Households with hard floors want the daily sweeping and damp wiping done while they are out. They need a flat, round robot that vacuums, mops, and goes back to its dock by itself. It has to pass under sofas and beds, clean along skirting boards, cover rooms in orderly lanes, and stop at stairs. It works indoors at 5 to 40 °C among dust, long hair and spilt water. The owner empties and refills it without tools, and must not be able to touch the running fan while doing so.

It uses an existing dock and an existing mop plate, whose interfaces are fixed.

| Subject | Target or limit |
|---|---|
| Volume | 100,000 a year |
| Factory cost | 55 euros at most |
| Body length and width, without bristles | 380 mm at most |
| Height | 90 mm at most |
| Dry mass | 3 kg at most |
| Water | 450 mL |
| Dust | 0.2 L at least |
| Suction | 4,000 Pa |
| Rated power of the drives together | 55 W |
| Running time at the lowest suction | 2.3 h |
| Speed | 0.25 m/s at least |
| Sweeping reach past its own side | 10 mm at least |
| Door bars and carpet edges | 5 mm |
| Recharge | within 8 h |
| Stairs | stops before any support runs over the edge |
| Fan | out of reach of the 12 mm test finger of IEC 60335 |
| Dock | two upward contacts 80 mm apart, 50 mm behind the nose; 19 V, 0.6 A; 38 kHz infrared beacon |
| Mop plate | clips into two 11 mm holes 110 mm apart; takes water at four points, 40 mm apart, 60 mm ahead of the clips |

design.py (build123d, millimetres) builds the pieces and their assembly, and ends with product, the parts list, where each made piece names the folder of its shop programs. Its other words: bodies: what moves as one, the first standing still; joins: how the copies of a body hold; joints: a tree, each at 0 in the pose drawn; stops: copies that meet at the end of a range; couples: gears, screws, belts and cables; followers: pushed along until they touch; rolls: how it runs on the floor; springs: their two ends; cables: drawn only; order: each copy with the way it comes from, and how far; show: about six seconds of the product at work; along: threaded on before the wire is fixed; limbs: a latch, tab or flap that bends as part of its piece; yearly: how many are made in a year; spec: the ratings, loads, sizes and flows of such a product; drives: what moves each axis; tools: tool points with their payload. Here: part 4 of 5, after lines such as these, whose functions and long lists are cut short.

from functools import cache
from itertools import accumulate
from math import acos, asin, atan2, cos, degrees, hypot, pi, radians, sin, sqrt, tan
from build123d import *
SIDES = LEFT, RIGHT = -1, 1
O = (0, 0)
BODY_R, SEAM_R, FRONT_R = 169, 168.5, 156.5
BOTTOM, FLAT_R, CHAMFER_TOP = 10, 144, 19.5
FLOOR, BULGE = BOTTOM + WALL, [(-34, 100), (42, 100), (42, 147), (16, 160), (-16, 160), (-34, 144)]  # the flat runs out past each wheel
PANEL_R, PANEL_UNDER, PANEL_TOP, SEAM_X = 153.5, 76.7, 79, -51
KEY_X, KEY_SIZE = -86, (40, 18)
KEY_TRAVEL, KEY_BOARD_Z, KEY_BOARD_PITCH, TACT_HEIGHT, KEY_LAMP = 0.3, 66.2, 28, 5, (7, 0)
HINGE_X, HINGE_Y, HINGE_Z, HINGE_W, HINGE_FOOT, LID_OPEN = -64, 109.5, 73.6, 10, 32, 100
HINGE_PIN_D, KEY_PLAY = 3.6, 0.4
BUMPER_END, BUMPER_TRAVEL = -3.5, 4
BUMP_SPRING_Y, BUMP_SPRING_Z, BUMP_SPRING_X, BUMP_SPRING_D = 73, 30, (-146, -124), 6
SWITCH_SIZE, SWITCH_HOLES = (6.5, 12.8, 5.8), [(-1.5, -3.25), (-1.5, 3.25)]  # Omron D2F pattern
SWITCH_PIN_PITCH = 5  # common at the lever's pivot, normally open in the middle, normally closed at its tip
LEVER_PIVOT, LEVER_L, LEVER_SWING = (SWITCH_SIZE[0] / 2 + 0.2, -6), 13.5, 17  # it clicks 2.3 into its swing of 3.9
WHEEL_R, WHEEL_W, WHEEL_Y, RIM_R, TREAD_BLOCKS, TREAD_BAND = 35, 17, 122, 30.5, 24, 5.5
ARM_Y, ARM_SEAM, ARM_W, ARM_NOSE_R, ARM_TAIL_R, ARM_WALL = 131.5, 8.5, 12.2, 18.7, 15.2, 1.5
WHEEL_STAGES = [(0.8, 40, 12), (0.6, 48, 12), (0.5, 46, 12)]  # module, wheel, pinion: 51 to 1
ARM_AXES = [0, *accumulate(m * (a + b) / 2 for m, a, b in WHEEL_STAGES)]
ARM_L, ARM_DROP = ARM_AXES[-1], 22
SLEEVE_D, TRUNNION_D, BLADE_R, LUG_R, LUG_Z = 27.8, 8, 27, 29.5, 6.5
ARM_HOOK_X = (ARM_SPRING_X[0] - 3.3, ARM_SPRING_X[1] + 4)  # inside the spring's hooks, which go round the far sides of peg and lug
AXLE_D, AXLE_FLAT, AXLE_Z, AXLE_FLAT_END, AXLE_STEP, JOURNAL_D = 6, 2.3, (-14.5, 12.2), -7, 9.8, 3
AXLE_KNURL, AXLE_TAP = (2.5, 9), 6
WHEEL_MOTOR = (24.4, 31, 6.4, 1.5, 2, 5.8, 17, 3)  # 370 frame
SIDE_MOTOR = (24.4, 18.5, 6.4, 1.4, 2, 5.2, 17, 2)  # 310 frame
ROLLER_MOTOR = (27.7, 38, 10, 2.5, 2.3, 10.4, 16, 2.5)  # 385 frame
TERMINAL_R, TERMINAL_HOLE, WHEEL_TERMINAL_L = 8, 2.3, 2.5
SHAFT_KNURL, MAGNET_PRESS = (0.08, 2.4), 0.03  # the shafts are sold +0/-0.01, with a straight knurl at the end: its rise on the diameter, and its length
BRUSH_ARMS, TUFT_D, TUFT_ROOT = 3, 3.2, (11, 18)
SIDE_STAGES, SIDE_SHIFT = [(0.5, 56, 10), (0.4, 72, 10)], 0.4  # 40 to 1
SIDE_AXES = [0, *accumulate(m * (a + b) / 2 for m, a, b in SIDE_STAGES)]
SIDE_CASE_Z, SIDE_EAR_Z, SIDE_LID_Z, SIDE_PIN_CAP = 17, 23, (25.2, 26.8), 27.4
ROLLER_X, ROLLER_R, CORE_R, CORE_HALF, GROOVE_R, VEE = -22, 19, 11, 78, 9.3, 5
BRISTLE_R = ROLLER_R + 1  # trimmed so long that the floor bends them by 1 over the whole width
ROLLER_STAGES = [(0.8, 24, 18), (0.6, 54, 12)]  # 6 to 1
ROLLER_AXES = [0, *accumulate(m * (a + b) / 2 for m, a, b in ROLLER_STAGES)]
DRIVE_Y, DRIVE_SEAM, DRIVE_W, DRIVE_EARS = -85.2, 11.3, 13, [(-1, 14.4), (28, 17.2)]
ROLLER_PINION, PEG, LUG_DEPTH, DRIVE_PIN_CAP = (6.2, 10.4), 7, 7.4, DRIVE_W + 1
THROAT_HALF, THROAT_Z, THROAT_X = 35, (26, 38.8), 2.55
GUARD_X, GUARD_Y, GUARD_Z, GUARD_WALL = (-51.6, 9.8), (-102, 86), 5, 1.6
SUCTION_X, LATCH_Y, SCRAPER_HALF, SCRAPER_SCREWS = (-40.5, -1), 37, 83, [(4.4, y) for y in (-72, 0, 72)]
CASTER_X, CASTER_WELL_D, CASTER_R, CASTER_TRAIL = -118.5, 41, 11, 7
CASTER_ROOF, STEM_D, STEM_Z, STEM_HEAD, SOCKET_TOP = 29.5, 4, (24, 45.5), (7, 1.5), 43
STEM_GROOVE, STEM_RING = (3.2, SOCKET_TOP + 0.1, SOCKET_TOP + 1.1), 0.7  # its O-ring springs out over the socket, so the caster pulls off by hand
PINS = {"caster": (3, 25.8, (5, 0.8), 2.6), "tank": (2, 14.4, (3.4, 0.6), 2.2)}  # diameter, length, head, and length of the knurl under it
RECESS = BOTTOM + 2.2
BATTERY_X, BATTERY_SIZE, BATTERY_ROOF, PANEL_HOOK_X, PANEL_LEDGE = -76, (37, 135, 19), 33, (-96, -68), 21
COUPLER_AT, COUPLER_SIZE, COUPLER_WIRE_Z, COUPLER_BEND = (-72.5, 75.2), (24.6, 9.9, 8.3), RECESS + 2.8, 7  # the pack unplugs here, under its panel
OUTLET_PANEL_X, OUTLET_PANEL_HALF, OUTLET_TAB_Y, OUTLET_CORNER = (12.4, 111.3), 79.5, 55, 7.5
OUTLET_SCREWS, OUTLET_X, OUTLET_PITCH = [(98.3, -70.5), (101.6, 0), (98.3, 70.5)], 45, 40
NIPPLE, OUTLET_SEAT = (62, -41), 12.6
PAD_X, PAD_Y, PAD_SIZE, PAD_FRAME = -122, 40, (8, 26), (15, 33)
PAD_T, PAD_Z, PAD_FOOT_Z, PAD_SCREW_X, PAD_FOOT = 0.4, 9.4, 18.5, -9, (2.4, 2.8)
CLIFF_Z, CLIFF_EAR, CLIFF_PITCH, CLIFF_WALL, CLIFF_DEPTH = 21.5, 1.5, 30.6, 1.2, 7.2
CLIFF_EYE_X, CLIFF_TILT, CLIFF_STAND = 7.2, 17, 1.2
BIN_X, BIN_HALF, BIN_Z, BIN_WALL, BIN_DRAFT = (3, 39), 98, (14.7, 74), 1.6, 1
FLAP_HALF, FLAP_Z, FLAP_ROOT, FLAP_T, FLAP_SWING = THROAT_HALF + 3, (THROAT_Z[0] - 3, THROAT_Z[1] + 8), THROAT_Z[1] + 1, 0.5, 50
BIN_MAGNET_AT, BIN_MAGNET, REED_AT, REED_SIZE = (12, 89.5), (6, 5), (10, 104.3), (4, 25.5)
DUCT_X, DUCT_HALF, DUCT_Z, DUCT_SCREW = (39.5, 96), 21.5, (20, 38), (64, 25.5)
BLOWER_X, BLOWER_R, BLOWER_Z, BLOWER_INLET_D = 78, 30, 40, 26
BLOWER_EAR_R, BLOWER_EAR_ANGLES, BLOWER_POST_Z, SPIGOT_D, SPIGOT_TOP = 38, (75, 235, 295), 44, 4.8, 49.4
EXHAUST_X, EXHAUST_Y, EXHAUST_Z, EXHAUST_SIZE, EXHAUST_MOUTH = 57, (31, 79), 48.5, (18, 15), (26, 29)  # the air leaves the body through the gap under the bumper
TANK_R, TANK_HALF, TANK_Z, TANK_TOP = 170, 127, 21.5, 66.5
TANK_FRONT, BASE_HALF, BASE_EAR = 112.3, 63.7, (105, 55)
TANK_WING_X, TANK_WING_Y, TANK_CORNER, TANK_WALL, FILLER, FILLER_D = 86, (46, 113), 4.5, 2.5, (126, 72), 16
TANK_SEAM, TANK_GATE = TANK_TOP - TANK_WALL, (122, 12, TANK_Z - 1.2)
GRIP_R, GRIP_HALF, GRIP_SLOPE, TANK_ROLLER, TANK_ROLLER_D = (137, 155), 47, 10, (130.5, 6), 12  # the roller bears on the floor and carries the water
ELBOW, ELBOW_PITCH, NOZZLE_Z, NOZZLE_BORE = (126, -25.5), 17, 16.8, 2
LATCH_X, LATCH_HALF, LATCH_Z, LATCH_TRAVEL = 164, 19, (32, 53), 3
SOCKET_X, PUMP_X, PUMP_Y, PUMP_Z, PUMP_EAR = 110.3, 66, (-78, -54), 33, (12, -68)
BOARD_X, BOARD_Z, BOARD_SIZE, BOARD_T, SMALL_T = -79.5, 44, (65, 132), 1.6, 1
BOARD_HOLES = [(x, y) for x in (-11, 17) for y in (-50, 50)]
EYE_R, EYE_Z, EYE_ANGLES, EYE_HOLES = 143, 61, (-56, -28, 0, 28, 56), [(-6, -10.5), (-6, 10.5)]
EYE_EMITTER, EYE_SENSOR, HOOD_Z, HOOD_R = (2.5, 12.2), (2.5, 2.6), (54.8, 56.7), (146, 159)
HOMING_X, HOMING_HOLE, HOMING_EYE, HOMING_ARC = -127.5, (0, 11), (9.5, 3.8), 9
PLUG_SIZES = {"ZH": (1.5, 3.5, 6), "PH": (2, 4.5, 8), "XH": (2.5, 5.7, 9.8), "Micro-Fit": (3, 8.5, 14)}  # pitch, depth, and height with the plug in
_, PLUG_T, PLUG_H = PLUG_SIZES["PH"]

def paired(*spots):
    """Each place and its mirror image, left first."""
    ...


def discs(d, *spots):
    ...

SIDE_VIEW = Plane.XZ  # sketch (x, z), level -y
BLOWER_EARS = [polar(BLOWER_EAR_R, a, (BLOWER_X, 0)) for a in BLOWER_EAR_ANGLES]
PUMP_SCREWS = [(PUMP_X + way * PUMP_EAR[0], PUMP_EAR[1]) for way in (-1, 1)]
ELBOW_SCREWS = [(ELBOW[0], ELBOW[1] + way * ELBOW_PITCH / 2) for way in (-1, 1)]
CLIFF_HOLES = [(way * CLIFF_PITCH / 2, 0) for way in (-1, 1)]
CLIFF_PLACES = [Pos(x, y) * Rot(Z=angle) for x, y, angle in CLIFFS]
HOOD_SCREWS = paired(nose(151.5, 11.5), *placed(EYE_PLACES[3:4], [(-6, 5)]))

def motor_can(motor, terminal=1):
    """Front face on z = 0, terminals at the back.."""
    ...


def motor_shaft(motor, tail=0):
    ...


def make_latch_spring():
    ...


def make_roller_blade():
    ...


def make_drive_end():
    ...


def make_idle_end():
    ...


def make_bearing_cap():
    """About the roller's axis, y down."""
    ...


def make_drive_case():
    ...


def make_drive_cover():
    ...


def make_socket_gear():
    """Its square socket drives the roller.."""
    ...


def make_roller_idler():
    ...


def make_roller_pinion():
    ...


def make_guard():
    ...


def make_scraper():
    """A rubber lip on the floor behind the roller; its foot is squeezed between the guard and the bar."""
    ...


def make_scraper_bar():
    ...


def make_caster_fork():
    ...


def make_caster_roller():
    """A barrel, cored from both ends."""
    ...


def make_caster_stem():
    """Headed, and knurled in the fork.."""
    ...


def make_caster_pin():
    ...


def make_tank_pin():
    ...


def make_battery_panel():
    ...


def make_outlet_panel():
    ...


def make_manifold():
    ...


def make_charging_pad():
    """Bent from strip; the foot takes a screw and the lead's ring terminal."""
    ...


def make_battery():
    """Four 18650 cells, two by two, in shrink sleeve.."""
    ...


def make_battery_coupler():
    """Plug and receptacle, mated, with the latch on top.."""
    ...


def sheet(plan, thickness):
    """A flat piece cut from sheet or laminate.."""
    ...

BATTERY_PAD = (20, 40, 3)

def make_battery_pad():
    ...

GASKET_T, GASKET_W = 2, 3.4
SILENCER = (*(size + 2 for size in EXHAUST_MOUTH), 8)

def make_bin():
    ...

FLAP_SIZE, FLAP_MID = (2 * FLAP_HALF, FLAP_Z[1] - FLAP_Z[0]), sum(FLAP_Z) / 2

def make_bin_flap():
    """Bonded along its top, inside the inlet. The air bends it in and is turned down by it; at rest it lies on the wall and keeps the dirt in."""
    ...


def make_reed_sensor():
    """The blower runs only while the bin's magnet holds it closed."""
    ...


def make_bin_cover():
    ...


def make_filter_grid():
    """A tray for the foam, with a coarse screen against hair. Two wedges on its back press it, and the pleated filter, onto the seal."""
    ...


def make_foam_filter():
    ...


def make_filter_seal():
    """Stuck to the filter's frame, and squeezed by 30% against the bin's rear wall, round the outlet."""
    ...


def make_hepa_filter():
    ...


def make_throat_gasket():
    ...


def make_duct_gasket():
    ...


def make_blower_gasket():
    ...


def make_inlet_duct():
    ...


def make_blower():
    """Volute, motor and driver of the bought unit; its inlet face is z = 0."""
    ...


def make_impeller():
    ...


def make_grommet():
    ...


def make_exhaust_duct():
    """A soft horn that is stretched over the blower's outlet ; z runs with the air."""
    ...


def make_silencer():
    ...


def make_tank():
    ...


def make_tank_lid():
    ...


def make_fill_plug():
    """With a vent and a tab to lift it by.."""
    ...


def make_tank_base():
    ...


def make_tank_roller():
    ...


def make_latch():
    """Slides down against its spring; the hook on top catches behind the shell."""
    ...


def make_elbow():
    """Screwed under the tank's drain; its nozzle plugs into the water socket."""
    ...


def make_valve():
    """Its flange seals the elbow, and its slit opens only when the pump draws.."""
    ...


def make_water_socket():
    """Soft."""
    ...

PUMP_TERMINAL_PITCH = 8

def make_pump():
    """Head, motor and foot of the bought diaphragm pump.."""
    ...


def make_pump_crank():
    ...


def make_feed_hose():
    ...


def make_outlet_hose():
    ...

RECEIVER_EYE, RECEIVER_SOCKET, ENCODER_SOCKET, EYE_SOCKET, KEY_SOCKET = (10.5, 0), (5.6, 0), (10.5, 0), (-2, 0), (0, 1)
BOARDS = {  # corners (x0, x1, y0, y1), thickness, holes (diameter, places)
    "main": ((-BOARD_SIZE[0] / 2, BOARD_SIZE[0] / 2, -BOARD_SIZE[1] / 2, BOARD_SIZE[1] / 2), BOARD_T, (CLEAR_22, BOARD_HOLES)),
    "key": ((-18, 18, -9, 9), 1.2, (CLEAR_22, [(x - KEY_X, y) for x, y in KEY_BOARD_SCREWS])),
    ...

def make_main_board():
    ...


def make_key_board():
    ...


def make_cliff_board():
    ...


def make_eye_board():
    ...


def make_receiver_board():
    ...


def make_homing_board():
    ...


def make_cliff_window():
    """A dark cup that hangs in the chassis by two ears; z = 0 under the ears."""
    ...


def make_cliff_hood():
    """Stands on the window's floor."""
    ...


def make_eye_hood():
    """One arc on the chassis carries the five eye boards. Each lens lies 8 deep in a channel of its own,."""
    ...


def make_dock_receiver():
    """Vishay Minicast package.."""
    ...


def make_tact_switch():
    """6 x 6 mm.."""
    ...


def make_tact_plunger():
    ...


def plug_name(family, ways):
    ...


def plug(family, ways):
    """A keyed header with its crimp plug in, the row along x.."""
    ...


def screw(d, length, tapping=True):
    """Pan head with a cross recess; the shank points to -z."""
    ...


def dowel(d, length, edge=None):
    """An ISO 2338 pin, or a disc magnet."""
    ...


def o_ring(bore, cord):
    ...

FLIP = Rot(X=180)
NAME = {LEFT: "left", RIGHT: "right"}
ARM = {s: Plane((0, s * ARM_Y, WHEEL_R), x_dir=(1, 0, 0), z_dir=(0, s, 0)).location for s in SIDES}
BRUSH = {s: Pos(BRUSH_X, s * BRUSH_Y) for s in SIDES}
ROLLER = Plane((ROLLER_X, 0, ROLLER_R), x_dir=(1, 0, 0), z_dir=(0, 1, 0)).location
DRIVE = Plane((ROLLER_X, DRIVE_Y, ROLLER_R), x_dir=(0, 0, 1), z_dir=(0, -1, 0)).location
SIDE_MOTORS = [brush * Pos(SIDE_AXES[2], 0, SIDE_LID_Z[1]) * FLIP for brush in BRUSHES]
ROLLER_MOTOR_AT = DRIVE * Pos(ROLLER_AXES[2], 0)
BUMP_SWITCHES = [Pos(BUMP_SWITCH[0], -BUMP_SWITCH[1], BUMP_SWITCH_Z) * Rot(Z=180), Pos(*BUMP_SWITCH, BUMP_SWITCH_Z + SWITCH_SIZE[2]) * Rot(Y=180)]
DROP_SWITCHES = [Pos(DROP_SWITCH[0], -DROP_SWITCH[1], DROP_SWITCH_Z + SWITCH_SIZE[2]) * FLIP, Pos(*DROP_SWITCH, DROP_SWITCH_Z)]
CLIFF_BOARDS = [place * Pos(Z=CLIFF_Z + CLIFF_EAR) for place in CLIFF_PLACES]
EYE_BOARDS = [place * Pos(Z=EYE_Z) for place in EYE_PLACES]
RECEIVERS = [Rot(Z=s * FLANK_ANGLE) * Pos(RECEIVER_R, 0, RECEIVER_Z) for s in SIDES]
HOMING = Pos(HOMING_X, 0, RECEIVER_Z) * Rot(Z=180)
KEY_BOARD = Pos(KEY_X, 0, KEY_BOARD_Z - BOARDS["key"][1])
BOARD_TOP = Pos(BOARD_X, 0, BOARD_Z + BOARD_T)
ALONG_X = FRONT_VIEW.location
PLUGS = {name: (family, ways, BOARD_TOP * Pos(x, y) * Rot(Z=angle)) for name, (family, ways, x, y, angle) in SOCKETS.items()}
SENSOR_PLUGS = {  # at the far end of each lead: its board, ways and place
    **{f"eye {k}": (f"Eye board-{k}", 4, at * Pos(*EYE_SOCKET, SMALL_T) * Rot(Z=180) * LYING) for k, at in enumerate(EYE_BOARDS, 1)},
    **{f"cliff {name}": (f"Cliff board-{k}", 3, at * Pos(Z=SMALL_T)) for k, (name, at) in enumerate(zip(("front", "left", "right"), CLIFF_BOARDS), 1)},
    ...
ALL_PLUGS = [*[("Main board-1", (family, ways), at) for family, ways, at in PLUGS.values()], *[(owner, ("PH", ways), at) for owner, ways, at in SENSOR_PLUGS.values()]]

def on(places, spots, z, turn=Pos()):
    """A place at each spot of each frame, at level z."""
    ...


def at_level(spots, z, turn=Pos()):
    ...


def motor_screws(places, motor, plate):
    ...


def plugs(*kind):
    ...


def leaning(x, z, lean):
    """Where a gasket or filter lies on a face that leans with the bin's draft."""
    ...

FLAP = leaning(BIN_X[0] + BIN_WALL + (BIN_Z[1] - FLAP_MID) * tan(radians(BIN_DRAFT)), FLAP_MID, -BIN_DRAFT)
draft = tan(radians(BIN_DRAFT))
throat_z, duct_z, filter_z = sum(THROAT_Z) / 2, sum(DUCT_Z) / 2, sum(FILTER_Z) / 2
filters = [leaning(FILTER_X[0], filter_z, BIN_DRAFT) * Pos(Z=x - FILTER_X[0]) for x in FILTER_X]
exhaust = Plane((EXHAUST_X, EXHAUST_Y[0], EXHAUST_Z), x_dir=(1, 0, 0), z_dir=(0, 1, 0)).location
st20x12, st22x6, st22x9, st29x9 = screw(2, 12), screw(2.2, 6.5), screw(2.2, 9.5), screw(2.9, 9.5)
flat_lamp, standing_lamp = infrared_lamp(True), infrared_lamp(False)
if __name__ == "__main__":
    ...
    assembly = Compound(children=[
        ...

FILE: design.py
        *[ROLLER * Rot(Z=a) for a in (90, 270)] * make_roller_blade(),  # Roller blade
        ROLLER * FLIP * Pos(Z=CORE_HALF) * make_drive_end(),  # Drive end-1
        ROLLER * Pos(Z=CORE_HALF) * make_idle_end(),  # Idle end-1
        ROLLER * Pos(Z=CORE_HALF - 6) * dowel(3, 12),  # Roller pin-1
        ROLLER * make_bearing_cap(),  # Bearing cap-1
        DRIVE * make_drive_case(),  # Drive case-1
        DRIVE * make_drive_cover(),  # Drive cover-1
        *on([DRIVE], paired(DRIVE_EARS[0]), DRIVE_W) * st22x9,  # Drive cover screw
        *on([DRIVE], paired(DRIVE_EARS[1]), DRIVE_W) * screw(2.2, 19),  # Drive case screw
        DRIVE * make_socket_gear(),  # Socket gear-1
        DRIVE * Pos(ROLLER_AXES[1], 0, -1.5) * dowel(3, 14),  # Drive pin-1
        DRIVE * Pos(ROLLER_AXES[1], 0) * make_roller_idler(),  # Roller idler-1
        ROLLER_MOTOR_AT * Pos(Z=ROLLER_PINION[0]) * make_roller_pinion(),  # Roller pinion-1
        ROLLER_MOTOR_AT * motor_can(ROLLER_MOTOR),  # Roller motor-1
        ROLLER_MOTOR_AT * motor_shaft(ROLLER_MOTOR),  # Roller rotor-1
        *motor_screws([ROLLER_MOTOR_AT], ROLLER_MOTOR, 1.8) * screw(2.5, 5, False),  # Roller motor screw
        Pos() * make_guard(),  # Guard-1
        Pos() * make_scraper(),  # Scraper-1
        Pos() * make_scraper_bar(),  # Scraper bar-1
        *at_level(SCRAPER_SCREWS, GUARD_Z + 2, FLIP) * st22x6,  # Scraper screw
        Pos(CASTER_X, 0) * make_caster_fork(),  # Caster fork-1
        Pos(CASTER_X, 0) * make_caster_stem(),  # Caster stem-1
        Pos(CASTER_X, 0, sum(STEM_GROOVE[1:]) / 2) * o_ring(STEM_GROOVE[0], STEM_RING),  # Caster ring-1
        Pos(CASTER_X + CASTER_TRAIL, 0, CASTER_R) * SIDE_VIEW.location * make_caster_roller(),  # Caster roller-1
        Pos(CASTER_X + CASTER_TRAIL, PINS["caster"][1] / 2, CASTER_R) * SIDE_VIEW.location * make_caster_pin(),  # Caster pin-1
        Pos() * make_battery_panel(),  # Battery panel-1
        Pos(BATTERY_X, 0, RECESS - 0.2) * make_battery(),  # Battery-1
        Pos(*COUPLER_AT, RECESS - 0.2) * make_battery_coupler(),  # Battery coupler-1
        Pos(BATTERY_X, 0, BATTERY_ROOF - BATTERY_PAD[2]) * make_battery_pad(),  # Battery pad-1
        *at_level(paired((PAD_X, PAD_Y)), 0) * make_charging_pad(),  # Charging pad
        *at_level(paired((PAD_X + PAD_SCREW_X, PAD_Y)), PAD_FOOT_Z + PAD_T) * st22x6,  # Pad screw
        Pos() * make_outlet_panel(),  # Outlet panel-1
        Pos() * make_manifold(),  # Manifold-1
        *at_level(OUTLET_SCREWS, OUTLET_SEAT, FLIP) * screw(2.9, 8),  # Outlet screw
        Pos() * make_bin(),  # Bin-1
        FLAP * make_bin_flap(),  # Bin flap-1
        Pos(*BIN_MAGNET_AT, BIN_Z[0] + BIN_WALL) * dowel(*BIN_MAGNET, 0.15),  # Bin magnet-1
        Pos(*REED_AT, FLOOR) * make_reed_sensor(),  # Bin sensor-1
        Pos() * make_bin_cover(),  # Bin cover-1
        filters[0] * make_filter_grid(),  # Filter grid-1
        filters[1] * make_foam_filter(),  # Foam filter-1
        filters[2] * make_hepa_filter(),  # HEPA filter-1
        filters[3] * make_filter_seal(),  # Filter seal-1
        leaning(THROAT_X - (throat_z - ROLLER_R) * draft, throat_z, -BIN_DRAFT) * make_throat_gasket(),  # Throat gasket-1
        leaning(DUCT_X[0] + (duct_z - DUCT_Z[0]) * draft, duct_z, BIN_DRAFT) * Pos(Z=-GASKET_T) * make_duct_gasket(),  # Duct gasket-1
        Pos() * make_inlet_duct(),  # Inlet duct-1
        *at_level(paired(DUCT_SCREW), DUCT_Z[0] + 2) * st22x6,  # Duct screw
        Pos(BLOWER_X, 0, DUCT_Z[1]) * make_blower_gasket(),  # Blower gasket-1
        Pos(BLOWER_X, 0, BLOWER_Z) * make_blower(),  # Blower-1
        Pos(BLOWER_X, 0, BLOWER_Z) * make_impeller(),  # Impeller-1
        *at_level(BLOWER_EARS, BLOWER_POST_Z) * make_grommet(),  # Grommet
        *at_level(BLOWER_EARS, SPIGOT_TOP) * sheet(discs(7) - discs(3.2), 0.5),  # Blower washer
        *at_level(BLOWER_EARS, SPIGOT_TOP + 0.5) * st22x9,  # Blower screw
        exhaust * make_exhaust_duct(),  # Exhaust duct-1
        exhaust * Pos(Z=EXHAUST_Y[1] - EXHAUST_Y[0] - SILENCER[2]) * make_silencer(),  # Silencer-1
        Pos() * make_tank(),  # Tank-1
        Pos() * make_tank_lid(),  # Tank lid-1
        Pos() * make_tank_base(),  # Tank base-1
        Pos(*FILLER, TANK_SEAM) * make_fill_plug(),  # Fill plug-1
        Pos(TANK_ROLLER[0], 0, TANK_ROLLER[1]) * SIDE_VIEW.location * make_tank_roller(),  # Tank roller-1
        Pos(TANK_ROLLER[0], PINS["tank"][1] / 2, TANK_ROLLER[1]) * SIDE_VIEW.location * make_tank_pin(),  # Tank pin-1
        Pos() * make_latch(),  # Latch-1
        Pos(LATCH_X, 0, TANK_Z + TANK_WALL) * make_latch_spring(),  # Latch spring-1
        Pos() * make_elbow(),  # Elbow-1
        Pos(*ELBOW, TANK_Z) * make_valve(),  # Valve-1
        *at_level(ELBOW_SCREWS, TANK_Z - 1.8, FLIP) * st22x6,  # Elbow screw
        Pos(SOCKET_X, ELBOW[1], NOZZLE_Z) * ALONG_X * make_water_socket(),  # Water socket-1
        Pos() * make_pump(),  # Pump-1
        Pos() * make_pump_crank(),  # Pump crank-1
        *at_level(PUMP_SCREWS, PUMP_Z - 6) * st22x6,  # Pump screw
        Pos() * make_feed_hose(),  # Feed hose-1
        Pos() * make_outlet_hose(),  # Outlet hose-1
        Pos(BOARD_X, 0, BOARD_Z) * make_main_board(),  # Main board-1
        *on([BOARD_TOP], BOARD_HOLES, 0) * st22x6,  # Board screw
        KEY_BOARD * make_key_board(),  # Key board-1
        *on([KEY_BOARD], BOARDS["key"][2][1], 0, FLIP) * st22x6,  # Key board screw
        Pos(KEY_X, 0, KEY_BOARD_Z) * make_tact_switch(),  # Tact switch-1
        Pos(KEY_X, 0, KEY_BOARD_Z) * make_tact_plunger(),  # Tact plunger-1
        *on(CLIFF_PLACES, [O], CLIFF_Z) * make_cliff_window(),  # Cliff window
        *CLIFF_BOARDS * make_cliff_board(),  # Cliff board
        *on(CLIFF_PLACES, [O], CLIFF_Z) * make_cliff_hood(),  # Cliff hood
        *on(CLIFF_BOARDS, [(-CLIFF_EYE_X, 0)], 0, FLIP) * standing_lamp,  # Cliff emitter
        *on(CLIFF_BOARDS, [(CLIFF_EYE_X, 0)], 0, FLIP * Rot(Z=180)) * standing_lamp,  # Cliff sensor
        *on(CLIFF_BOARDS, CLIFF_HOLES, SMALL_T) * screw(2.2, 8),  # Cliff screw
        Pos() * make_eye_hood(),  # Eye hood-1
        *at_level(HOOD_SCREWS, HOOD_Z[1]) * st22x6,  # Hood screw
        *EYE_BOARDS * make_eye_board(),  # Eye board
        *on(EYE_BOARDS, paired(EYE_EMITTER), 0, FLIP) * flat_lamp,  # Obstacle emitter
        *on(EYE_BOARDS, paired(EYE_SENSOR), 0, FLIP) * flat_lamp,  # Obstacle sensor
        *on(EYE_BOARDS, EYE_HOLES, SMALL_T) * st22x6,  # Eye screw
        *RECEIVERS * make_receiver_board(),  # Receiver board
        HOMING * make_homing_board(),  # Homing board-1
        *(on(RECEIVERS, [RECEIVER_EYE], SMALL_T) + on([HOMING], paired(HOMING_EYE), SMALL_T)) * make_dock_receiver(),  # Dock receiver
        *(on(RECEIVERS, [O], SMALL_T) + on([HOMING], paired(HOMING_HOLE), SMALL_T)) * st22x6,  # Receiver screw
        *plugs("PH", 2) * plug("PH", 2),  # Plug 2 way
        *plugs("PH", 3) * plug("PH", 3),  # Plug 3 way
        *plugs("PH", 4) * plug("PH", 4),  # Plug 4 way
        *plugs("PH", 6) * plug("PH", 6),  # Plug 6 way
        *plugs("XH", 2) * plug("XH", 2),  # Power plug 2 way
        *plugs("XH", 3) * plug("XH", 3),  # Power plug 3 way
        *plugs("XH", 4) * plug("XH", 4),  # Power plug 4 way
        *plugs("ZH", 2) * plug("ZH", 2),  # Small plug 2 way
        *plugs("ZH", 3) * plug("ZH", 3),  # Small plug 3 way
        *plugs("Micro-Fit", 3) * plug("Micro-Fit", 3),  # Battery plug 3 way
    ])


# ---------------------------------------------------------------- the product

UP, DOWN, AHEAD, ASTERN, PORT, STARBOARD = (0, 0, 1), (0, 0, -1), (-1, 0, 0), (1, 0, 0), (0, -1, 0), (0, 1, 0)
WHITE, GREY, BLACK, SMOKE, BLUE = "white plastic", "#c4c4c6 plastic", "black plastic", "#1c1c1e plastic", "#8fb8d8 clear"
POM, STEEL, LAMPS = "acetal (POM)", "zinc steel", ("emitter", "sensor")


def copies(name, *numbers):
    return [f"{name}-{n}" for n in numbers]


def every(name, count, first=1):
    return copies(name, *range(first, first + count))


def made(material, finish, *names, **more):
    return {name: {"folder": name.lower().replace(" ", "_"), "material": material, "finish": finish, **more} for name in names}


def bought(what, *names, **more):
    return {name: {"bought": what, **more} for name in names}


def motor_parts(name, what, motor, grams):
    what += f", {motor[4]} mm shaft knurled to {motor[4] + SHAFT_KNURL[0]:.2f} at its end"
    threads = [{"male": False, "d": motor[7], "pitch": {2: 0.4, 2.5: 0.45, 3: 0.5}[motor[7]], "from": [x, y, 0], "to": [x, y, -4]} for x, y in paired((0, motor[6] / 2))]
    return {**bought(what, f"{name} motor", material="steel", finish=STEEL, grams=0.75 * grams, threads=threads),
            **bought(what, f"{name} rotor", material="steel", finish="steel", grams=0.25 * grams)}


PIECES = {
    **made("ABS", WHITE, "Chassis", "Shell", "Rear rim", "Front panel", "Key", "Lid", "Lid hinge", "Retainer", "Battery panel", "Outlet panel", "Manifold",
           "Guard", "Scraper bar", "Side lid", "Latch"),
    **made("PA6", WHITE, "Side case"),
    **made("PA6", BLACK, "Drive case"),
    **made("PA6", "#55308a plastic", "Brush hub"),
    **made("PC", WHITE, "Bumper rim"),
    **made("PC", BLACK, "Window band"),
    **made("ABS", GREY, "Disc", "Inlet duct"),
    **made("PC", SMOKE, "Flank window", "Cliff window"),
    **made("ABS", BLACK, "Left arm case", "Right arm case", "Arm cover", "Wheel hub", "Left wheel housing", "Right wheel housing", "Roller housing", "Roller core",
           "Drive end", "Idle end", "Drive cover", "Eye hood", "Cliff hood", "Elbow", "Filter grid"),
    **made("ABS", "clear", "Bin", "Bin cover"),
    **made("ABS", BLUE, "Tank", "Tank lid", "Tank base"),
    **made(POM, "#efe9d8 plastic", "Axle gear", "First idler", "Side output gear", "Socket gear", "Bearing cap", "Tank roller"),
    **made("PA6", "#dfe3e6 plastic", "Second idler", "Side idler", "Roller idler"),
    **made(POM, WHITE, "Caster fork"),
    **made(POM, BLACK, "Caster roller"),
    **made("TPE", "black rubber", "Rub strip", "Scraper", "Exhaust duct"),
    **made("TPE", "#d8d8d8 plastic", "Tyre"),
    **made("rubber NBR", "black rubber", "Bin flap"),
    **made("silicone", "#9fc4e0 plastic", "Fill plug", "Water socket"),
    **made("foam", "#303030 foam", "Battery pad", "Throat gasket", "Duct gasket", "Blower gasket", "Filter seal", "Foam filter", "Silencer"),
    **made("brass C360", "brass", "Wheel pinion", "Side pinion", "Roller pinion"),
    **made("free-cutting steel 11SMnPb30", "steel", "Axle"),
    **made("cold-heading steel C10C", STEEL, "Caster stem", "Caster pin"),
    **made("stainless steel 304", "stainless steel", "Tank pin"),
    **made("brass C260", "nickel", "Charging pad"),
    **made("spring steel", "steel", "Arm spring", "Bumper spring"),
    **made("stainless steel 304", "stainless steel", "Latch spring"),
    **made("FR4", "green", "Main board", "Key board", "Cliff board", "Eye board", "Receiver board", "Homing board", "Encoder board"),
    **motor_parts("Wheel", "brushed DC motor 370, 12 V 3 W, 4100 rpm, with rear shaft and board terminals", WHEEL_MOTOR, 52),
    **motor_parts("Side", "brushed DC motor 310, 12 V 1.5 W, 6000 rpm", SIDE_MOTOR, 28),
    **motor_parts("Roller", "brushed DC motor 385, 14.4 V 10 W, 7200 rpm", ROLLER_MOTOR, 78),
    **bought("brushless blower motor with impeller, volute and driver, 14.4 V 35 W, 4000 Pa", "Blower", material="PC-ABS", finish=WHITE, grams=105),
    **bought("brushless blower motor with impeller, volute and driver, 14.4 V 35 W, 4000 Pa", "Impeller", material="PC-ABS", finish=BLACK, grams=25),
    **bought("DC motor with diaphragm pump head, 5 V 0.5 W", "Pump", material="ABS", finish=GREY, grams=16),
    **bought("DC motor with diaphragm pump head, 5 V 0.5 W", "Pump crank", material="steel", finish="steel", grams=0.6),
    **bought("Li-ion battery pack 4S 18650, 14.4 V 2600 mAh, 10 A, with protection and thermistor", "Battery", finish="#2a62c8 plastic", grams=205),
    **bought("microswitch with lever, D2F pattern", "Bump switch", "Drop switch", material="PBT-GF30", finish=BLACK, grams=0.6),
    **bought("microswitch with lever, D2F pattern", "Bump lever", "Drop lever", material="stainless spring steel 301", finish="stainless steel", grams=0.1),
    **bought("tact switch 6 x 6 x 5", "Tact switch", "Tact plunger", material="PA6", finish=BLACK, grams=0.1),
    **bought("infrared LED TSAL4400, 3 mm, 940 nm, run at 0.03 W", "Cliff emitter", "Obstacle emitter", material="PC", finish="#8090b0 plastic", grams=0.1),
    **bought("phototransistor SFH309FA, 3 mm, with daylight filter", "Cliff sensor", "Obstacle sensor", material="PC", finish=BLACK, grams=0.1),
    **bought("reed switch in a moulded case 4 x 25.5, 10 to 15 AT, with leads", "Bin sensor", material="PBT-GF30", finish=BLACK, grams=0.6),
    **bought("infrared receiver TSOP38238", "Dock receiver", material="PC", finish=BLACK, grams=0.3),
    **bought("plastic-bonded ferrite encoder magnet 14 x 2.5, 12 poles, to press on a 2 mm shaft", "Encoder magnet", material="ferrite", finish="#333333 plastic", grams=1.4),
    **{f"Plug {n} way": {"bought": f"JST PH {n}-way header with keyed crimp plug", "material": "PA6", "finish": "#f2efe4 plastic", "grams": 0.1 * n} for n in (2, 3, 4, 6)},
    **{f"Power plug {n} way": {"bought": f"JST XH {n}-way header with keyed crimp plug, 3 A", "material": "PA6", "finish": "#f2efe4 plastic", "grams": 0.2 * n} for n in (2, 3, 4)},
    **{f"Small plug {n} way": {"bought": f"JST ZH {n}-way header with keyed crimp plug, 1 A", "material": "PA6", "finish": "#f2efe4 plastic", "grams": 0.05 * n} for n in (2, 3)},
    **bought("Molex Micro-Fit 3.0 3-way header with latching plug, 8.5 A", "Battery plug 3 way", material="PA6", finish="#f2efe4 plastic", grams=2),
    **bought("Molex Micro-Fit 3.0 3-way wire-to-wire plug and receptacle, latching, 8.5 A", "Battery coupler", material="PA6", finish="#f2efe4 plastic", grams=2),
    **bought("sintered bronze bush ISO 2795 6 x 9 x 4", "Inner bush", material="sintered bronze", finish="bronze"),
    **bought("sintered bronze bush ISO 2795 3 x 5 x 2", "Outer bush", material="sintered bronze", finish="bronze"),
    **bought("nylon bristle bundle, 0.15 filament", "Tuft", material="PA6", finish=BLACK, grams=0.5, flexible=True),
    **bought(f"nylon strip brush, cut to length, bristles trimmed to {2 * BRISTLE_R} across the roller", "Bristle strip", material="PA6", finish="#8c1a48 plastic", grams=2.5, flexible=True),
    **bought("extruded rubber blade profile, cut to length", "Roller blade", material="rubber NBR", finish="#d0d0d0 plastic"),
    **bought("pleated HEPA filter cartridge 80 x 55 x 8", "HEPA filter", material="paper", finish="white", grams=8),
    **bought("rubber grommet 4.8 x 10 x 6 for a hole of 7", "Grommet", material="rubber", finish="black rubber"),
    **bought("silicone duckbill valve, 7 flange, opens at 10 mbar", "Valve", material="silicone", finish="white plastic"),
    **bought("silicone hose 2.6 x 4", "Feed hose", "Outlet hose", material="silicone", finish="#e8eef0 plastic", tube=4),
    **bought("TAPPING 2.2x6.5", "Top screw", "Arm screw", "Duct screw", "Elbow screw", "Pump screw", "Board screw", "Key board screw", "Pad screw", "Receiver screw", "Hood screw", "Eye screw"),
    **bought("TAPPING 2.2x8", "Cliff screw"),
    **bought("TAPPING 2.2x6.5", "Retainer screw", "Scraper screw", finish="blackened steel"),
    **bought("TAPPING 2.2x9.5", "Side case screw", "Drive cover screw", "Blower screw"),
    **bought("TAPPING 2.2x9.5", "Brush screw", finish="blackened steel"),
    **bought("TAPPING 2x12", "Bump switch screw", "Drop switch screw"),
    **bought("TAPPING 2.2x19", "Drive case screw"),
    **bought("TAPPING 2.9x8", "Outlet screw", finish="blackened steel"),
    **bought("TAPPING 2.9x9.5", "Shell screw", finish="blackened steel"),
    **bought("TAPPING 2.9x9.5", "Housing screw", "Roller housing screw"),
    **bought("ISO7089 M3", "Blower washer"),
    **bought("ISO7045 M2x4", "Side motor screw"),
    **bought("ISO7045 M2.5x5", "Roller motor screw"),
    **bought("ISO7045 M3x4", "Wheel motor screw"),
    **bought("ISO7045 M3x6", "Wheel screw"),
    **bought("ISO2338 1.5x10", "Side pin"),
    **bought("ISO2338 2x14", "Arm pin"),
    **bought("ISO2338 3x12", "Roller pin"),
    **bought("ISO2338 3x14", "Drive pin"),
    **bought("MAGNET 6x1.5", "Lid magnet", "Deck magnet"),
    **bought("MAGNET 6x5", "Bin magnet"),
    **bought("ORING 3.2x0.7", "Caster ring")}
PIECES["Axle"]["threads"] = [{"male": False, "d": 3, "pitch": 0.5, "from": [0, 0, AXLE_Z[0]], "to": [0, 0, AXLE_Z[0] + AXLE_TAP]}]

PLUG_COPIES = [(owner, f"{plug_name(*kind)}-{sum(other[1] == kind for other in ALL_PLUGS[:k + 1])}") for k, (owner, kind, _) in enumerate(ALL_PLUGS)]


def plugs_on(board_name):
    return [copy for owner, copy in PLUG_COPIES if owner == board_name]


def point(place, *offset):
    return list((place * Pos(*offset)).position)


def hinge(name, carrier, moves, at, axis, **more):
    return {"name": name, "type": "hinge", "on": carrier, "moves": moves, "at": at, "axis": axis, **more}


def slide(name, carrier, at, axis, travel, **more):
    return {"name": name, "type": "slide", "on": carrier, "moves": name, "at": at, "axis": axis, "range": [0, travel], **more}


def put(what, way=None, travel=40, **more):
    return {"put": [what] if isinstance(what, str) else what, **({"from": way, "travel": travel} if way else {}), **more}


def group(name, *steps):
    return {"group": name, "steps": list(steps)}


def train(carrier, axis, stages, shafts):
    """Hinges and meshes of a spur train. shafts, from the output to the motor: body, place, its wheel and its pinion."""
    joints = [hinge(body, carrier, body, at, axis) for body, at, _, _ in shafts]
    meshes = [{"follows": fast[0], "drive": slow[0], "ratio": -stage[1] / stage[2], "between": [fast[3], slow[2]]} for stage, slow, fast in zip(stages, shafts, shafts[1:])]
    return joints, meshes


BODIES, JOINTS, COUPLES, JOINS, STOPS, SPRING_ENDS, DRIVES, FOLLOWERS, MODULES = {"frame": ["Chassis-1"]}, [], [], [], [], [], [], [], []

for n, s in enumerate(SIDES, 1):
    side, out, inward = NAME[s], (0, s, 0), (0, -s, 0)
    one = lambda *names: [f"{name}-{n}" for name in names]
    some = lambda name, count: every(name, count, count * (n - 1) + 1)
    case, housing = f"{side.title()} arm case-1", f"{side.title()} wheel housing-1"
    encoder_plug = plugs_on(f"Encoder board-{n}")
    BODIES |= {
        f"{side} arm": [case, *one("Arm cover", "Inner bush", "Outer bush", "Wheel motor", "Encoder board"), *some("Arm screw", 4), *some("Arm pin", 2), *some("Wheel motor screw", 2), *encoder_plug],
        f"{side} wheel": one("Axle", "Axle gear", "Wheel hub", "Tyre", "Wheel screw"),
        f"{side} second idler": one("Second idler"), f"{side} first idler": one("First idler"),
        f"{side} wheel rotor": one("Wheel rotor", "Wheel pinion", "Encoder magnet"),
        f"{side} brush": [*one("Side output gear", "Brush hub", "Brush screw"), *some("Tuft", BRUSH_ARMS)],
        f"{side} brush idler": one("Side idler"), f"{side} brush rotor": one("Side rotor", "Side pinion")}
    JOINTS.append(hinge(f"{side} suspension", "frame", f"{side} arm", point(ARM[s], ARM_L, 0), PORT, range=[0, ARM_DROP], lifted=True))
    for joints, meshes in (
            train(f"{side} arm", PORT, WHEEL_STAGES, [(f"{side} {body}", point(ARM[s], x, 0), *one(wheel, small)) for x, (body, wheel, small) in zip(ARM_AXES, [
                ("wheel", "Axle gear", "Axle"), ("second idler", "Second idler", "Second idler"), ("first idler", "First idler", "First idler"), ("wheel rotor", "Wheel rotor", "Wheel pinion")])]),
            train("frame", (0, 0, s), SIDE_STAGES, [(f"{side} {body}", point(BRUSH[s], x, 0, SIDE_CASE_Z), *one(wheel, small)) for x, (body, wheel, small) in zip(SIDE_AXES, [
                ("brush", "Side output gear", "Brush hub"), ("brush idler", "Side idler", "Side idler"), ("brush rotor", "Side rotor", "Side pinion")])])):
        JOINTS += joints
        COUPLES += meshes
    STOPS += [{"joint": f"{side} suspension", "at": 0, "between": [f"Arm cover-{n}", housing]}, {"joint": f"{side} suspension", "at": ARM_DROP, "between": [case, "Chassis-1"]}]
    DRIVES += [{"joint": f"{side} wheel", "by": one("Wheel motor", "Wheel rotor"), "rated": 0.15, "peak": 0.6, "speed": 480},
               {"joint": f"{side} brush", "by": one("Side motor", "Side rotor"), "rated": 0.04, "peak": 0.15, "speed": 900}]
    SPRING_ENDS += [{"copy": f"Arm spring-{n}", **{end: [body, [x, s * (ARM_Y + LUG_Z), WHEEL_R + LUG_R]] for end, body, x in zip(("from", "to"), ("frame", f"{side} arm"), ARM_HOOK_X)}},
                    {"copy": f"Bumper spring-{n}", **{end: [body, [x, s * BUMP_SPRING_Y, BUMP_SPRING_Z]] for end, body, x in zip(("from", "to"), ("bumper", "frame"), BUMP_SPRING_X)}}]
    for name, place, pusher in (("drop", DROP_SWITCHES[n - 1], case), ("bump", BUMP_SWITCHES[n - 1], "Window band-1")):
        body = f"{side} {name} lever"
        BODIES[body] = one(f"{name.title()} lever")
        JOINTS.append(hinge(body, "frame", body, point(place, *LEVER_PIVOT), list(Plane(place).z_dir), range=[0, LEVER_SWING]))
        FOLLOWERS.append({"joint": body, "between": [*BODIES[body], pusher], "toward": -1})
    JOINS += [*[[copy, case, "press"] for copy in (*one("Inner bush"), *some("Arm pin", 2))], [*one("Outer bush", "Arm cover"), "press"], [*one("Axle gear", "Axle"), "press"],
              [*one("Wheel pinion", "Wheel rotor"), "press"], [*one("Encoder magnet", "Wheel rotor"), "press"], [*one("Encoder board", "Wheel motor"), "solder"],
              [*one("Tyre", "Wheel hub"), "overmould"], [*one("Side pinion", "Side rotor"), "press"], [*one("Side pin", "Side case"), "press"],
              *[[f"Brush hub-{n}", tuft, "overmould"] for tuft in some("Tuft", BRUSH_ARMS)], [f"Flank window-{n}", "Shell-1", "weld"], [f"Lid hinge-{n}", "Lid-1", "weld"],
              [f"Lid magnet-{n}", "Lid-1", "glue"], [f"Deck magnet-{n}", "Shell-1", "glue"],
              [*one("Dock receiver", "Receiver board"), "solder"], [f"Bristle strip-{n}", "Roller core-1", "glue"], [f"Roller blade-{n}", "Roller core-1", "glue"]]
    MODULES += [
        group(f"{side} brush motor", put(one("Side lid")), put(one("Side motor", "Side rotor"), UP), put(some("Side motor screw", 2), DOWN), put(one("Side pinion"), DOWN)),
        group(f"{side} gearbox", put(one("Side case")), put(one("Side pin"), UP), put(one("Side output gear"), UP), put(one("Side idler"), UP), put(f"@{side} brush motor", UP)),
        put(f"@{side} gearbox", UP, 60), put(some("Side case screw", 3), UP),
        group(f"{side} encoder", put(one("Encoder board")), put(encoder_plug, inward)),
        group(f"{side} axle", put(one("Axle")), put(one("Axle gear"), out)),
        group(f"{side} cover", put(one("Arm cover")), put(one("Outer bush"), inward)),
        group(f"{side} tyred wheel", put(one("Wheel hub")), put(one("Tyre"), in_place="poured")),  # injected round the hub in its mould
        group(f"{side} wheel arm", put(case), put(one("Inner bush"), inward), put(some("Arm pin", 2), out), put(one("Wheel motor", "Wheel rotor"), inward, 60),
              put(some("Wheel motor screw", 2), out), put(one("Wheel pinion"), out), put(f"@{side} encoder", inward), put(one("Encoder magnet"), inward), put(f"@{side} axle", out, 50),
              put(one("First idler"), out), put(one("Second idler"), out), put(f"@{side} cover", out), put(some("Arm screw", 4), out), put(f"@{side} tyred wheel", inward, 60), put(one("Wheel screw"), inward)),
        put(f"@{side} wheel arm", UP, 90),
        group(f"{side} wheel cap", put(housing), put(one("Drop switch", "Drop lever"), DOWN), put(some("Drop switch screw", 2), DOWN)),
        put(f"@{side} wheel cap", UP, 60), put(copies("Housing screw", *range(n, 9, 2)), UP, 50),
        put(one("Arm spring"), UP),  # hung on the peg, and drawn over the arm's lug with a hook through the slot
        put(one("Bump switch", "Bump lever"), UP), put(some("Bump switch screw", 2), UP),
        group(f"{side} receiver", put(one("Receiver board")), put(one("Dock receiver"), UP), put(plugs_on(f"Receiver board-{n}"), UP)),
        put(f"@{side} receiver", UP), put(one("Receiver screw"), UP)]

roller_joints, roller_meshes = train("frame", PORT, ROLLER_STAGES, [(body, point(DRIVE, x, 0), f"{wheel}-1", f"{small}-1") for x, (body, wheel, small) in zip(ROLLER_AXES, [
    ("roller", "Socket gear", "Drive end"), ("roller idler", "Roller idler", "Roller idler"), ("roller rotor", "Roller rotor", "Roller pinion")])])

BODIES |= {
    "roller": ["Roller core-1", *every("Bristle strip", 2), *every("Roller blade", 2), "Drive end-1", "Idle end-1", "Roller pin-1", "Socket gear-1"],
    "roller idler": ["Roller idler-1"], "roller rotor": ["Roller rotor-1", "Roller pinion-1"],
    "impeller": ["Impeller-1"], "pump crank": ["Pump crank-1"],
    "caster": ["Caster fork-1", "Caster stem-1", "Caster ring-1", "Caster pin-1"], "caster roller": ["Caster roller-1"],
    "bumper": ["Window band-1", "Bumper rim-1", "Rub strip-1", "Retainer-1", *every("Retainer screw", 6)],
    "lid": ["Lid-1", *every("Lid hinge", 2), *every("Lid magnet", 2)], "key": ["Key-1", "Tact plunger-1"],  # the key only rests on the plunger
    "bin": ["Bin-1", "Bin flap-1", "Bin magnet-1", "Bin cover-1", "Filter grid-1", "Foam filter-1", "HEPA filter-1", "Filter seal-1"],
    "tank": ["Tank-1", "Tank lid-1", "Tank base-1", "Fill plug-1", "Tank pin-1", "Elbow-1", "Valve-1", *every("Elbow screw", 2), "Latch spring-1"],
    "latch": ["Latch-1"], "tank roller": ["Tank roller-1"]}


def wire(d, colour, corners, end="frame"):
    """A wire along straight runs, bent at 3.2 diameters; its last run moves with the body `end`."""
    spots = [Vector(*corner) for corner in corners]
    ways = [(b - a).normalized() for a, b in zip(spots, spots[1:])]
    through = [(spots[0], ways[0])]
    for spot, before, after in zip(spots[1:], ways, ways[1:]):
        reach = 3.2 * d * tan(radians(before.get_angle(after)) / 2)
        through += [(spot - before * reach, before), (spot + after * reach, after)]
    through.append((spots[-1], ways[-1]))
    return {"d": d, "finish": f"{colour} plastic", "through": [[end if k >= len(through) - 2 else "frame", list(spot), list(way)] for k, (spot, way) in enumerate(through)]}


def row(spot, along, out, pitch):
    """A row of terminals about spot, which the wires leave toward out."""
    return Plane(spot, x_dir=along, z_dir=out).location, pitch


def lead(name, d, level, corners, run, far=None, end="frame", empty=None, colours=("red", "black", "yellow", "white", "blue", "green")):
    """The wires of one plug of the main board: up to level, through the corners, and along a last run into the far plug or row. empty: a way with no wire."""
    family, ways, near = PLUGS[name]
    pitch, _, height = PLUG_SIZES[family]
    place, far_pitch = far or (SENSOR_PLUGS[name][2] * Pos(Z=PLUG_H), PLUG_SIZES["PH"][0])
    wires = []
    for k, colour in zip((way for way in range(ways) if way != empty), colours):
        t = k - (ways - 1) / 2
        x, y, z = point(near, t * pitch, 0, height)
        between = [Vector(*corner) + Vector(0.4, 0.4, 1) * t * d for corner in corners]
        wires.append(wire(d, colour, [(x, y, z), (x, y, level + t * d), *between, *(point(place, t * far_pitch, 0, reach) for reach in (run, 0))], end))
    return wires


# Supply rails
#   pack  14.4 V (12 to 16.8), 4.6 A at full power, 8.5 A with every motor stalled: battery with its own 10 A protection, its coupler, battery lead, 10 A fuse,
#         and a main transistor switch, which the key or the dock turns on and the controller holds; off, the pack feeds only the charger's 40 uA
#   dock  19 V 0.6 A: the two charging pads, dock wires, a blocking diode, and a step-down charger that needs no controller:
#         0.05 A into a flat pack, then 0.5 A up to 16.76 V, and only while the pack's thermistor reads 0 to 45 C
#   5 V   1 A: step-down converter from the pack; feeds the pump and the 3.3 V regulator
#   3.3 V 0.4 A: controller, gyro, Hall sensors, dock receivers, pulsed infrared emitters
# Loads and inputs; the 12 V motors get their voltage from the pack by pulse width, and the controller reads each brushed drive's shunt and cuts a jam
#   wheel motors, 2 x 0.85 A peak: H-bridges that limit the current; their two-channel Hall encoders: interrupt inputs; one six-way lead to each arm
#   side brush motors, 2 x 0.6 A peak, each behind a resettable fuse, roller motor, 3 A peak, and pump, 0.2 A: low-side switches with flywheel diodes; two wires each
#     both side motors stand with their plus mark to the left and take red on the outboard terminal: the right one runs reversed, so both brushes sweep inward
#   blower, 2.5 A: its own driver, with a speed input and a tacho output; four-way lead
#   five obstacle boards: analogue inputs, four-way leads; three cliff boards: analogue inputs, three-way leads
#   two dock receivers at the flanks, three-way leads, and the homing pair at the nose, a four-way lead: timer inputs
#   two bump switches and two wheel-drop switches, on common and normally open, and the bin's reed switch: inputs, two-way leads; a dropped wheel or a missing bin stops all motors
#   top key, which wakes, starts and stops the robot, and its lamp: four-way lead, the only one to the shell, with a loop of 170 to plug it in by
LANE_Y, LANES = 102.4, {"receiver": 57.5, "wheel": 62, "drop": 66, "fan": 69.4}  # leads pass between the bin bay and the wheel housings
EYE_LEVEL, KEY_LEVEL = EYE_Z + SMALL_T + PLUG_T / 2, point(SENSOR_PLUGS["key"][2])[2]
SIGNAL, MOTOR, POWER = 0.9, 1.2, 1.6  # wires of AWG 28, 24 and 20 over their insulation
PACK_COLOURS = ("red", "yellow", "black")  # ways 1 to 3: plus, thermistor, minus
FAN = LANES["fan"]
COUPLER_ENDS, COUPLER_RUN = [COUPLER_AT[0] + way * COUPLER_SIZE[0] / 2 for way in (-1, 1)], COUPLER_BEND - 1.7
CABLES = [
    *[wire(POWER, colour, [(COUPLER_ENDS[0], y, COUPLER_WIRE_Z), *[(COUPLER_ENDS[0] - COUPLER_RUN, *spot) for spot in [(y, COUPLER_WIRE_Z), (y, z), (BATTERY_SIZE[1] / 2 - 0.5, z)]]])
      for k, colour in enumerate(PACK_COLOURS) for y, z in [(COUPLER_AT[1] + (k - 1) * PLUG_SIZES["Micro-Fit"][0], COUPLER_WIRE_Z + 10.4 + k * 1.7)]],
    *lead("battery", POWER, 68, [(-63, 82, 68), (-63, 82, 46), (COUPLER_ENDS[1] + COUPLER_RUN + 0.7, COUPLER_AT[1], 34)], COUPLER_RUN,
          row((COUPLER_ENDS[1], COUPLER_AT[1], COUPLER_WIRE_Z), STARBOARD, ASTERN, PLUG_SIZES["Micro-Fit"][0]), colours=PACK_COLOURS),
    *lead("dock", MOTOR, 60.5, [(-120, -17, 58)], 37, row((PAD_X + PAD_SCREW_X, 0, PAD_FOOT_Z + PAD_T + 1.8), STARBOARD, UP, PAD_Y), empty=1),
    *lead("key", SIGNAL, KEY_LEVEL, [(x, y, KEY_LEVEL) for x, y in [(-8, 17), (-8, 66), (-36, 66), (-36, 26), (-70, 26)]], 8),
    *lead("homing", SIGNAL, 61, [], 11),
    *lead("bin", SIGNAL, 58, [(-42, 7, 58), (-42, 70, 50), (-8, 95, 48), (-2, REED_AT[1], 48)], 10, row((*REED_AT, FLOOR + REED_SIZE[1]), STARBOARD, UP, 1.5)),
    *lead("eye 3", SIGNAL, EYE_LEVEL, [], 6),
    *lead("cliff front", SIGNAL, 61, [(-114, 6, 61), (-119, 20, 52), (-121, 20, 36.5), (-138, 20, 36.5)], 4.5),
    *lead("roller", MOTOR, 62, [], 8, row(point(ROLLER_MOTOR_AT, 0, 0, -ROLLER_MOTOR[1] - 1), ASTERN, STARBOARD, 2 * TERMINAL_R)),
    *lead("blower", MOTOR, FAN, [(-46, 70, FAN), (-46, LANE_Y, FAN), (60, LANE_Y, FAN)], 20, row((BLOWER_X - 2, 10.25, BLOWER_Z + 26.6), ASTERN, STARBOARD, 2)),
    *lead("pump", SIGNAL, FAN, [(-46, -66, FAN), (-46, -LANE_Y, FAN), (PUMP_X, -LANE_Y, FAN), (PUMP_X, -86, 60)], 7, row((PUMP_X, PUMP_Y[0] - 1, PUMP_Z), ASTERN, PORT, PUMP_TERMINAL_PITCH))]
for n, s in enumerate(SIDES, 1):
    side, tabs = NAME[s], -SWITCH_SIZE[0] / 2 - 2
    along = lambda name, end_x: [(point(PLUGS[f"{name} {side}"][2])[0], s * LANE_Y, LANES[name]), (end_x, s * LANE_Y, LANES[name])]
    CABLES += [
        *lead(f"eye {3 + 2 * s}", SIGNAL, EYE_LEVEL, [(-80, s * 92, EYE_LEVEL)], 4),
        *lead(f"eye {3 + s}", SIGNAL, EYE_LEVEL, [(-116, s * 40, EYE_LEVEL)], 6),
        *lead(f"cliff {side}", SIGNAL, 61, [(-98.5, s * 77, 61), (-98.5, s * 77, 44), (-98.5, s * 98, 44)], 12),
        *lead(f"receiver {side}", SIGNAL, 59, [*along("receiver", 76), (78, s * 121, LANES["receiver"])], 8),
        *lead(f"wheel {side}", 1, LANES["wheel"], [*along("wheel", 58), (79, s * 96.3, LANES["wheel"])], 7, end=f"{side} arm"),
        *lead(f"drop {side}", SIGNAL, LANES["drop"], [*along("drop", 24), (24, s * 115, LANES["drop"])], 5, row(point(DROP_SWITCHES[n - 1], tabs, -SWITCH_PIN_PITCH / 2, 2.9 + 0.2 * s), STARBOARD, UP, SWITCH_PIN_PITCH)),
        *lead(f"bump {side}", SIGNAL, 59.5, [(-103, s * 88, 59.5)], 6, row(point(BUMP_SWITCHES[n - 1], tabs - 0.5, -SWITCH_PIN_PITCH / 2, 2.9), STARBOARD, ASTERN, SWITCH_PIN_PITCH)),
        *lead(f"brush {side}", SIGNAL, 59, [(-88, s * 74, 59), (-86, s * 90, 51)], 4.6, row(point(SIDE_MOTORS[n - 1], 0, 0, -SIDE_MOTOR[1] - 1), (0, -s, 0), UP, TERMINAL_R), empty=1)]

product = {
    "name": "Robot vacuum and mop",
    "yearly": 100000,
    "pieces": PIECES,
    "bodies": BODIES,
    "joins": [
        *JOINS, *[[copy, owner, "solder"] for owner, copy in PLUG_COPIES], ["Tact switch-1", "Key board-1", "solder"],
        *[[f"Cliff {lamp}-{k}", f"Cliff board-{k}", "solder"] for lamp in LAMPS for k in (1, 2, 3)],
        *[[f"Obstacle {lamp}-{k}", f"Eye board-{(k + 1) // 2}", "solder"] for lamp in LAMPS for k in range(1, 11)],
        *[[f"Dock receiver-{k}", "Homing board-1", "solder"] for k in (3, 4)],
        ["Bin flap-1", "Bin-1", "glue"], ["Bin magnet-1", "Bin-1", "glue"], ["Bin sensor-1", "Chassis-1", "glue"],
        *[[a + "-1", b + "-1", "weld"] for a, b in [("Rear rim", "Shell"), ("Bumper rim", "Window band"), ("Manifold", "Outlet panel"), ("Tank lid", "Tank"), ("Tank base", "Tank"),
                                                    ("Drive end", "Roller core"), ("Idle end", "Roller core")]],
        # stem and pins of caster and tank are knurled, drive pin and roller pin shut in; plug, horn, silencer and hoses are soft and stretched or squeezed on
        *[[a + "-1", b + "-1", "press"] for a, b in [("Roller pinion", "Roller rotor"), ("Drive pin", "Drive case"), ("Roller pin", "Idle end"), ("Caster stem", "Caster fork"),
                                                     ("Caster pin", "Caster fork"), ("Tank pin", "Tank base"), ("Fill plug", "Tank lid"), ("Exhaust duct", "Blower"),
                                                     ("Silencer", "Exhaust duct"), ("Feed hose", "Pump"), ("Feed hose", "Water socket"), ("Outlet hose", "Pump"), ("Outlet hose", "Manifold")]],
        # the foam pieces are self-adhesive
        *[[a + "-1", b + "-1", "glue"] for a, b in [("Throat gasket", "Roller housing"), ("Duct gasket", "Inlet duct"), ("Blower gasket", "Inlet duct"), ("Battery pad", "Chassis"),
                                                    ("Filter seal", "HEPA filter")]],
        ["Guard-1", "Chassis-1", "snap"], ["Battery panel-1", "Chassis-1", "snap"], ["Bin cover-1", "Bin-1", "snap"]],
    "joints": [
        *JOINTS, *roller_joints,
        hinge("blower", "frame", "impeller", [BLOWER_X, 0, BLOWER_Z], DOWN),
        hinge("pump", "frame", "pump crank", [PUMP_X, PUMP_Y[0], PUMP_Z], PORT),
        hinge("caster swivel", "frame", "caster", [CASTER_X, 0, CASTER_ROOF], UP),
        hinge("caster roller", "caster", "caster roller", [CASTER_X + CASTER_TRAIL, 0, CASTER_R], PORT),
        hinge("lid", "frame", "lid", [HINGE_X, 0, HINGE_Z], PORT, range=[0, LID_OPEN], holds_by="hand"),  # shut, its magnets hold it; open, it leans past upright on its stop
        slide("bumper", "frame", [-BODY_R, 0, BUMP_SPRING_Z], ASTERN, BUMPER_TRAVEL),  # a knock at one side also swings it and trips one switch only
        slide("key", "frame", [KEY_X, 0, PANEL_TOP], DOWN, KEY_TRAVEL, range=[-KEY_PLAY, KEY_TRAVEL], holds_by=["Tact plunger-1", "Tact switch-1"]),
        slide("bin", "frame", [sum(BIN_X) / 2, 0, BIN_Z[0]], UP, 70, comes_out=True, after={"lid": LID_OPEN}, holds_by="hand"),  # at home its two gaskets grip it and the lid shuts it in
        slide("tank", "frame", [TANK_FRONT, 0, TANK_Z], ASTERN, 90, comes_out=True, after={"latch": LATCH_TRAVEL}, holds_by=["Latch-1", "Shell-1"]),
        slide("latch", "tank", [LATCH_X, 0, LATCH_Z[0]], DOWN, LATCH_TRAVEL),
        hinge("tank roller", "tank", "tank roller", [TANK_ROLLER[0], 0, TANK_ROLLER[1]], PORT)],
    "stops": [
        *STOPS,
        {"joint": "lid", "at": 0, "between": ["Lid-1", "Shell-1"]}, {"joint": "lid", "at": LID_OPEN, "between": ["Lid hinge-1", "Front panel-1"]},
        {"joint": "bumper", "at": 0, "between": ["Retainer-1", "Chassis-1"]}, {"joint": "bumper", "at": BUMPER_TRAVEL, "between": ["Retainer-1", "Chassis-1"]},
        {"joint": "key", "at": -KEY_PLAY, "between": ["Key-1", "Disc-1"]}, {"joint": "key", "at": KEY_TRAVEL, "between": ["Tact plunger-1", "Tact switch-1"]},
        {"joint": "bin", "at": 0, "between": ["Bin-1", "Chassis-1"]}, {"joint": "tank", "at": 0, "between": ["Tank lid-1", "Shell-1"]},
        {"joint": "latch", "at": 0, "between": ["Latch-1", "Tank lid-1"]}, {"joint": "latch", "at": LATCH_TRAVEL, "between": ["Latch-1", "Tank-1"]}],
    "couples": [*COUPLES, *roller_meshes],
    "springs": [*SPRING_ENDS, {"copy": "Latch spring-1", "from": ["tank", [LATCH_X, 0, TANK_Z + TANK_WALL]], "to": ["latch", [LATCH_X, 0, LATCH_Z[0]]]}],
    "followers": FOLLOWERS,
    "limbs": [{"name": "inlet flap", "of": "Bin flap-1", "box": [[-FLAP_HALF - 1, FLAP_Z[0] - FLAP_MID - 1, -1], [FLAP_HALF + 1, FLAP_ROOT - FLAP_MID, 2]],
               "at": point(FLAP, 0, FLAP_ROOT - FLAP_MID, FLAP_T), "axis": PORT, "range": [0, FLAP_SWING]}],
    "drives": [
        *DRIVES,
        {"joint": "roller", "by": ["Roller motor-1", "Roller rotor-1"], "rated": 0.05, "peak": 0.25, "speed": 7200},
        {"joint": "blower", "by": ["Blower-1", "Impeller-1"], "rated": 0.009, "peak": 0.018, "speed": 168000},
        {"joint": "pump", "by": ["Pump-1", "Pump crank-1"], "rated": 0.0005, "peak": 0.002, "speed": 18000}],
    "tools": [{"on": "Tank-1", "at": [125, 0, 43], "payload_kg": 0.46}],
    "rolls": {"along": AHEAD, "wheels": [["left wheel", "Tyre-1"], ["right wheel", "Tyre-2"], ["caster roller", "Caster roller-1"], ["tank roller", "Tank roller-1"]]},
    "cables": CABLES,
    "order": [
        put("Chassis-1"),
        put(every("Charging pad", 2), UP), put(every("Pad screw", 2), UP), put(every("Cliff window", 3), UP), put(every("Cliff hood", 3), UP), put("Bin sensor-1", UP),
        *[step for k in (1, 2, 3) for step in (
            group(f"cliff module {k}", put(f"Cliff board-{k}"), put([f"Cliff {lamp}-{k}" for lamp in LAMPS], DOWN), put(plugs_on(f"Cliff board-{k}"), UP)), put(f"@cliff module {k}", UP))],
        put(every("Cliff screw", 6), UP),
        group("caster unit", put("Caster fork-1"), put("Caster stem-1", DOWN), put("Caster roller-1", DOWN), put("Caster pin-1", PORT), put("Caster ring-1", UP, 10)),
        put("@caster unit", DOWN, 50),
        group("outlet plate", put("Outlet panel-1"), put("Manifold-1", UP)),
        put("@outlet plate", turn={"at": [OUTLET_PANEL_X[0], 0, BOTTOM], "axis": STARBOARD, "angle": 14}, path=[[1.5, 0, -0.3], [0, 0, -30]]), put(every("Outlet screw", 3), DOWN),
        put("Water socket-1", UP), put(["Pump-1", "Pump crank-1"], UP), put(every("Pump screw", 2), UP), put(["Feed hose-1", "Outlet hose-1"], in_place="threaded"),
        group("duct", put("Inlet duct-1"), put("Duct gasket-1", AHEAD), put("Blower gasket-1", UP)), put("@duct", UP), put(every("Duct screw", 2), UP),
        group("blower unit", put(["Blower-1", "Impeller-1"]), put(every("Grommet", 3), UP), put("Exhaust duct-1", STARBOARD), put("Silencer-1", STARBOARD)),
        put("@blower unit", UP), put(every("Blower washer", 3), UP), put(every("Blower screw", 3), UP),
        # this and the other gear cases take a silicone grease with PTFE on journals, pins and teeth before the cover goes on
        group("roller drive", put("Drive case-1"), put("Drive pin-1", PORT), put(["Roller motor-1", "Roller rotor-1"], STARBOARD), put(every("Roller motor screw", 2), PORT),
              put("Roller pinion-1", PORT), put("Socket gear-1", PORT), put("Roller idler-1", PORT), put("Drive cover-1", PORT), put(every("Drive cover screw", 2), PORT)),
        group("cleaning head", put("Roller housing-1"), put("Throat gasket-1", ASTERN), put("@roller drive", PORT, 60), put(every("Drive case screw", 2), PORT)),
        put("@cleaning head", UP, 60), put(every("Roller housing screw", 3), UP),
        *MODULES,
        group("controller", put("Main board-1"), put(plugs_on("Main board-1"), UP)), put("@controller", UP), put(every("Board screw", 4), UP),
        group("homing unit", put("Homing board-1"), put(copies("Dock receiver", 3, 4), UP), put(plugs_on("Homing board-1"), UP)),
        put("@homing unit", UP), put(copies("Receiver screw", 3, 4), UP), put("Eye hood-1", UP), put(every("Hood screw", 4), UP),
        *[step for k in range(1, 6) for step in (
            group(f"eye {k}", put(f"Eye board-{k}"), put([f"Obstacle {lamp}-{n}" for lamp in LAMPS for n in (2 * k - 1, 2 * k)], DOWN), put(plugs_on(f"Eye board-{k}"), UP)), put(f"@eye {k}", UP))],
        put(every("Eye screw", 10), UP),
        group("key unit", put("Key board-1"), put(["Tact switch-1", "Tact plunger-1"], UP), put(plugs_on("Key board-1"), DOWN)),
        group("fine filter", put("HEPA filter-1"), put("Filter seal-1", ASTERN)), group("coarse filter", put("Filter grid-1"), put("Foam filter-1", ASTERN)),
        group("dust bin", put("Bin-1"), put("Bin magnet-1", UP, 70), put("Bin flap-1", path=[[3, 0, 0], [0, 0, 60]]), put("@fine filter", UP, 70), put("@coarse filter", UP, 70), put("Bin cover-1", UP)),
        group("hinged lid", put("Lid-1"), put(every("Lid hinge", 2), DOWN), put(every("Lid magnet", 2), DOWN)),
        group("top", put("Shell-1"), put("Rear rim-1", UP), put(every("Deck magnet", 2), UP),
              put("Flank window-1", PORT), put("Flank window-2", STARBOARD),
              put("@key unit", DOWN, 60), put(every("Key board screw", 2), DOWN),
              put("@dust bin", UP, 70), put("Key-1", UP), put("@hinged lid", UP), put("Disc-1", UP), put("Front panel-1", UP), put(every("Top screw", 10), DOWN)),
        group("tank foot", put("Tank base-1"), put("Tank roller-1", DOWN), put("Tank pin-1", PORT, 20)),
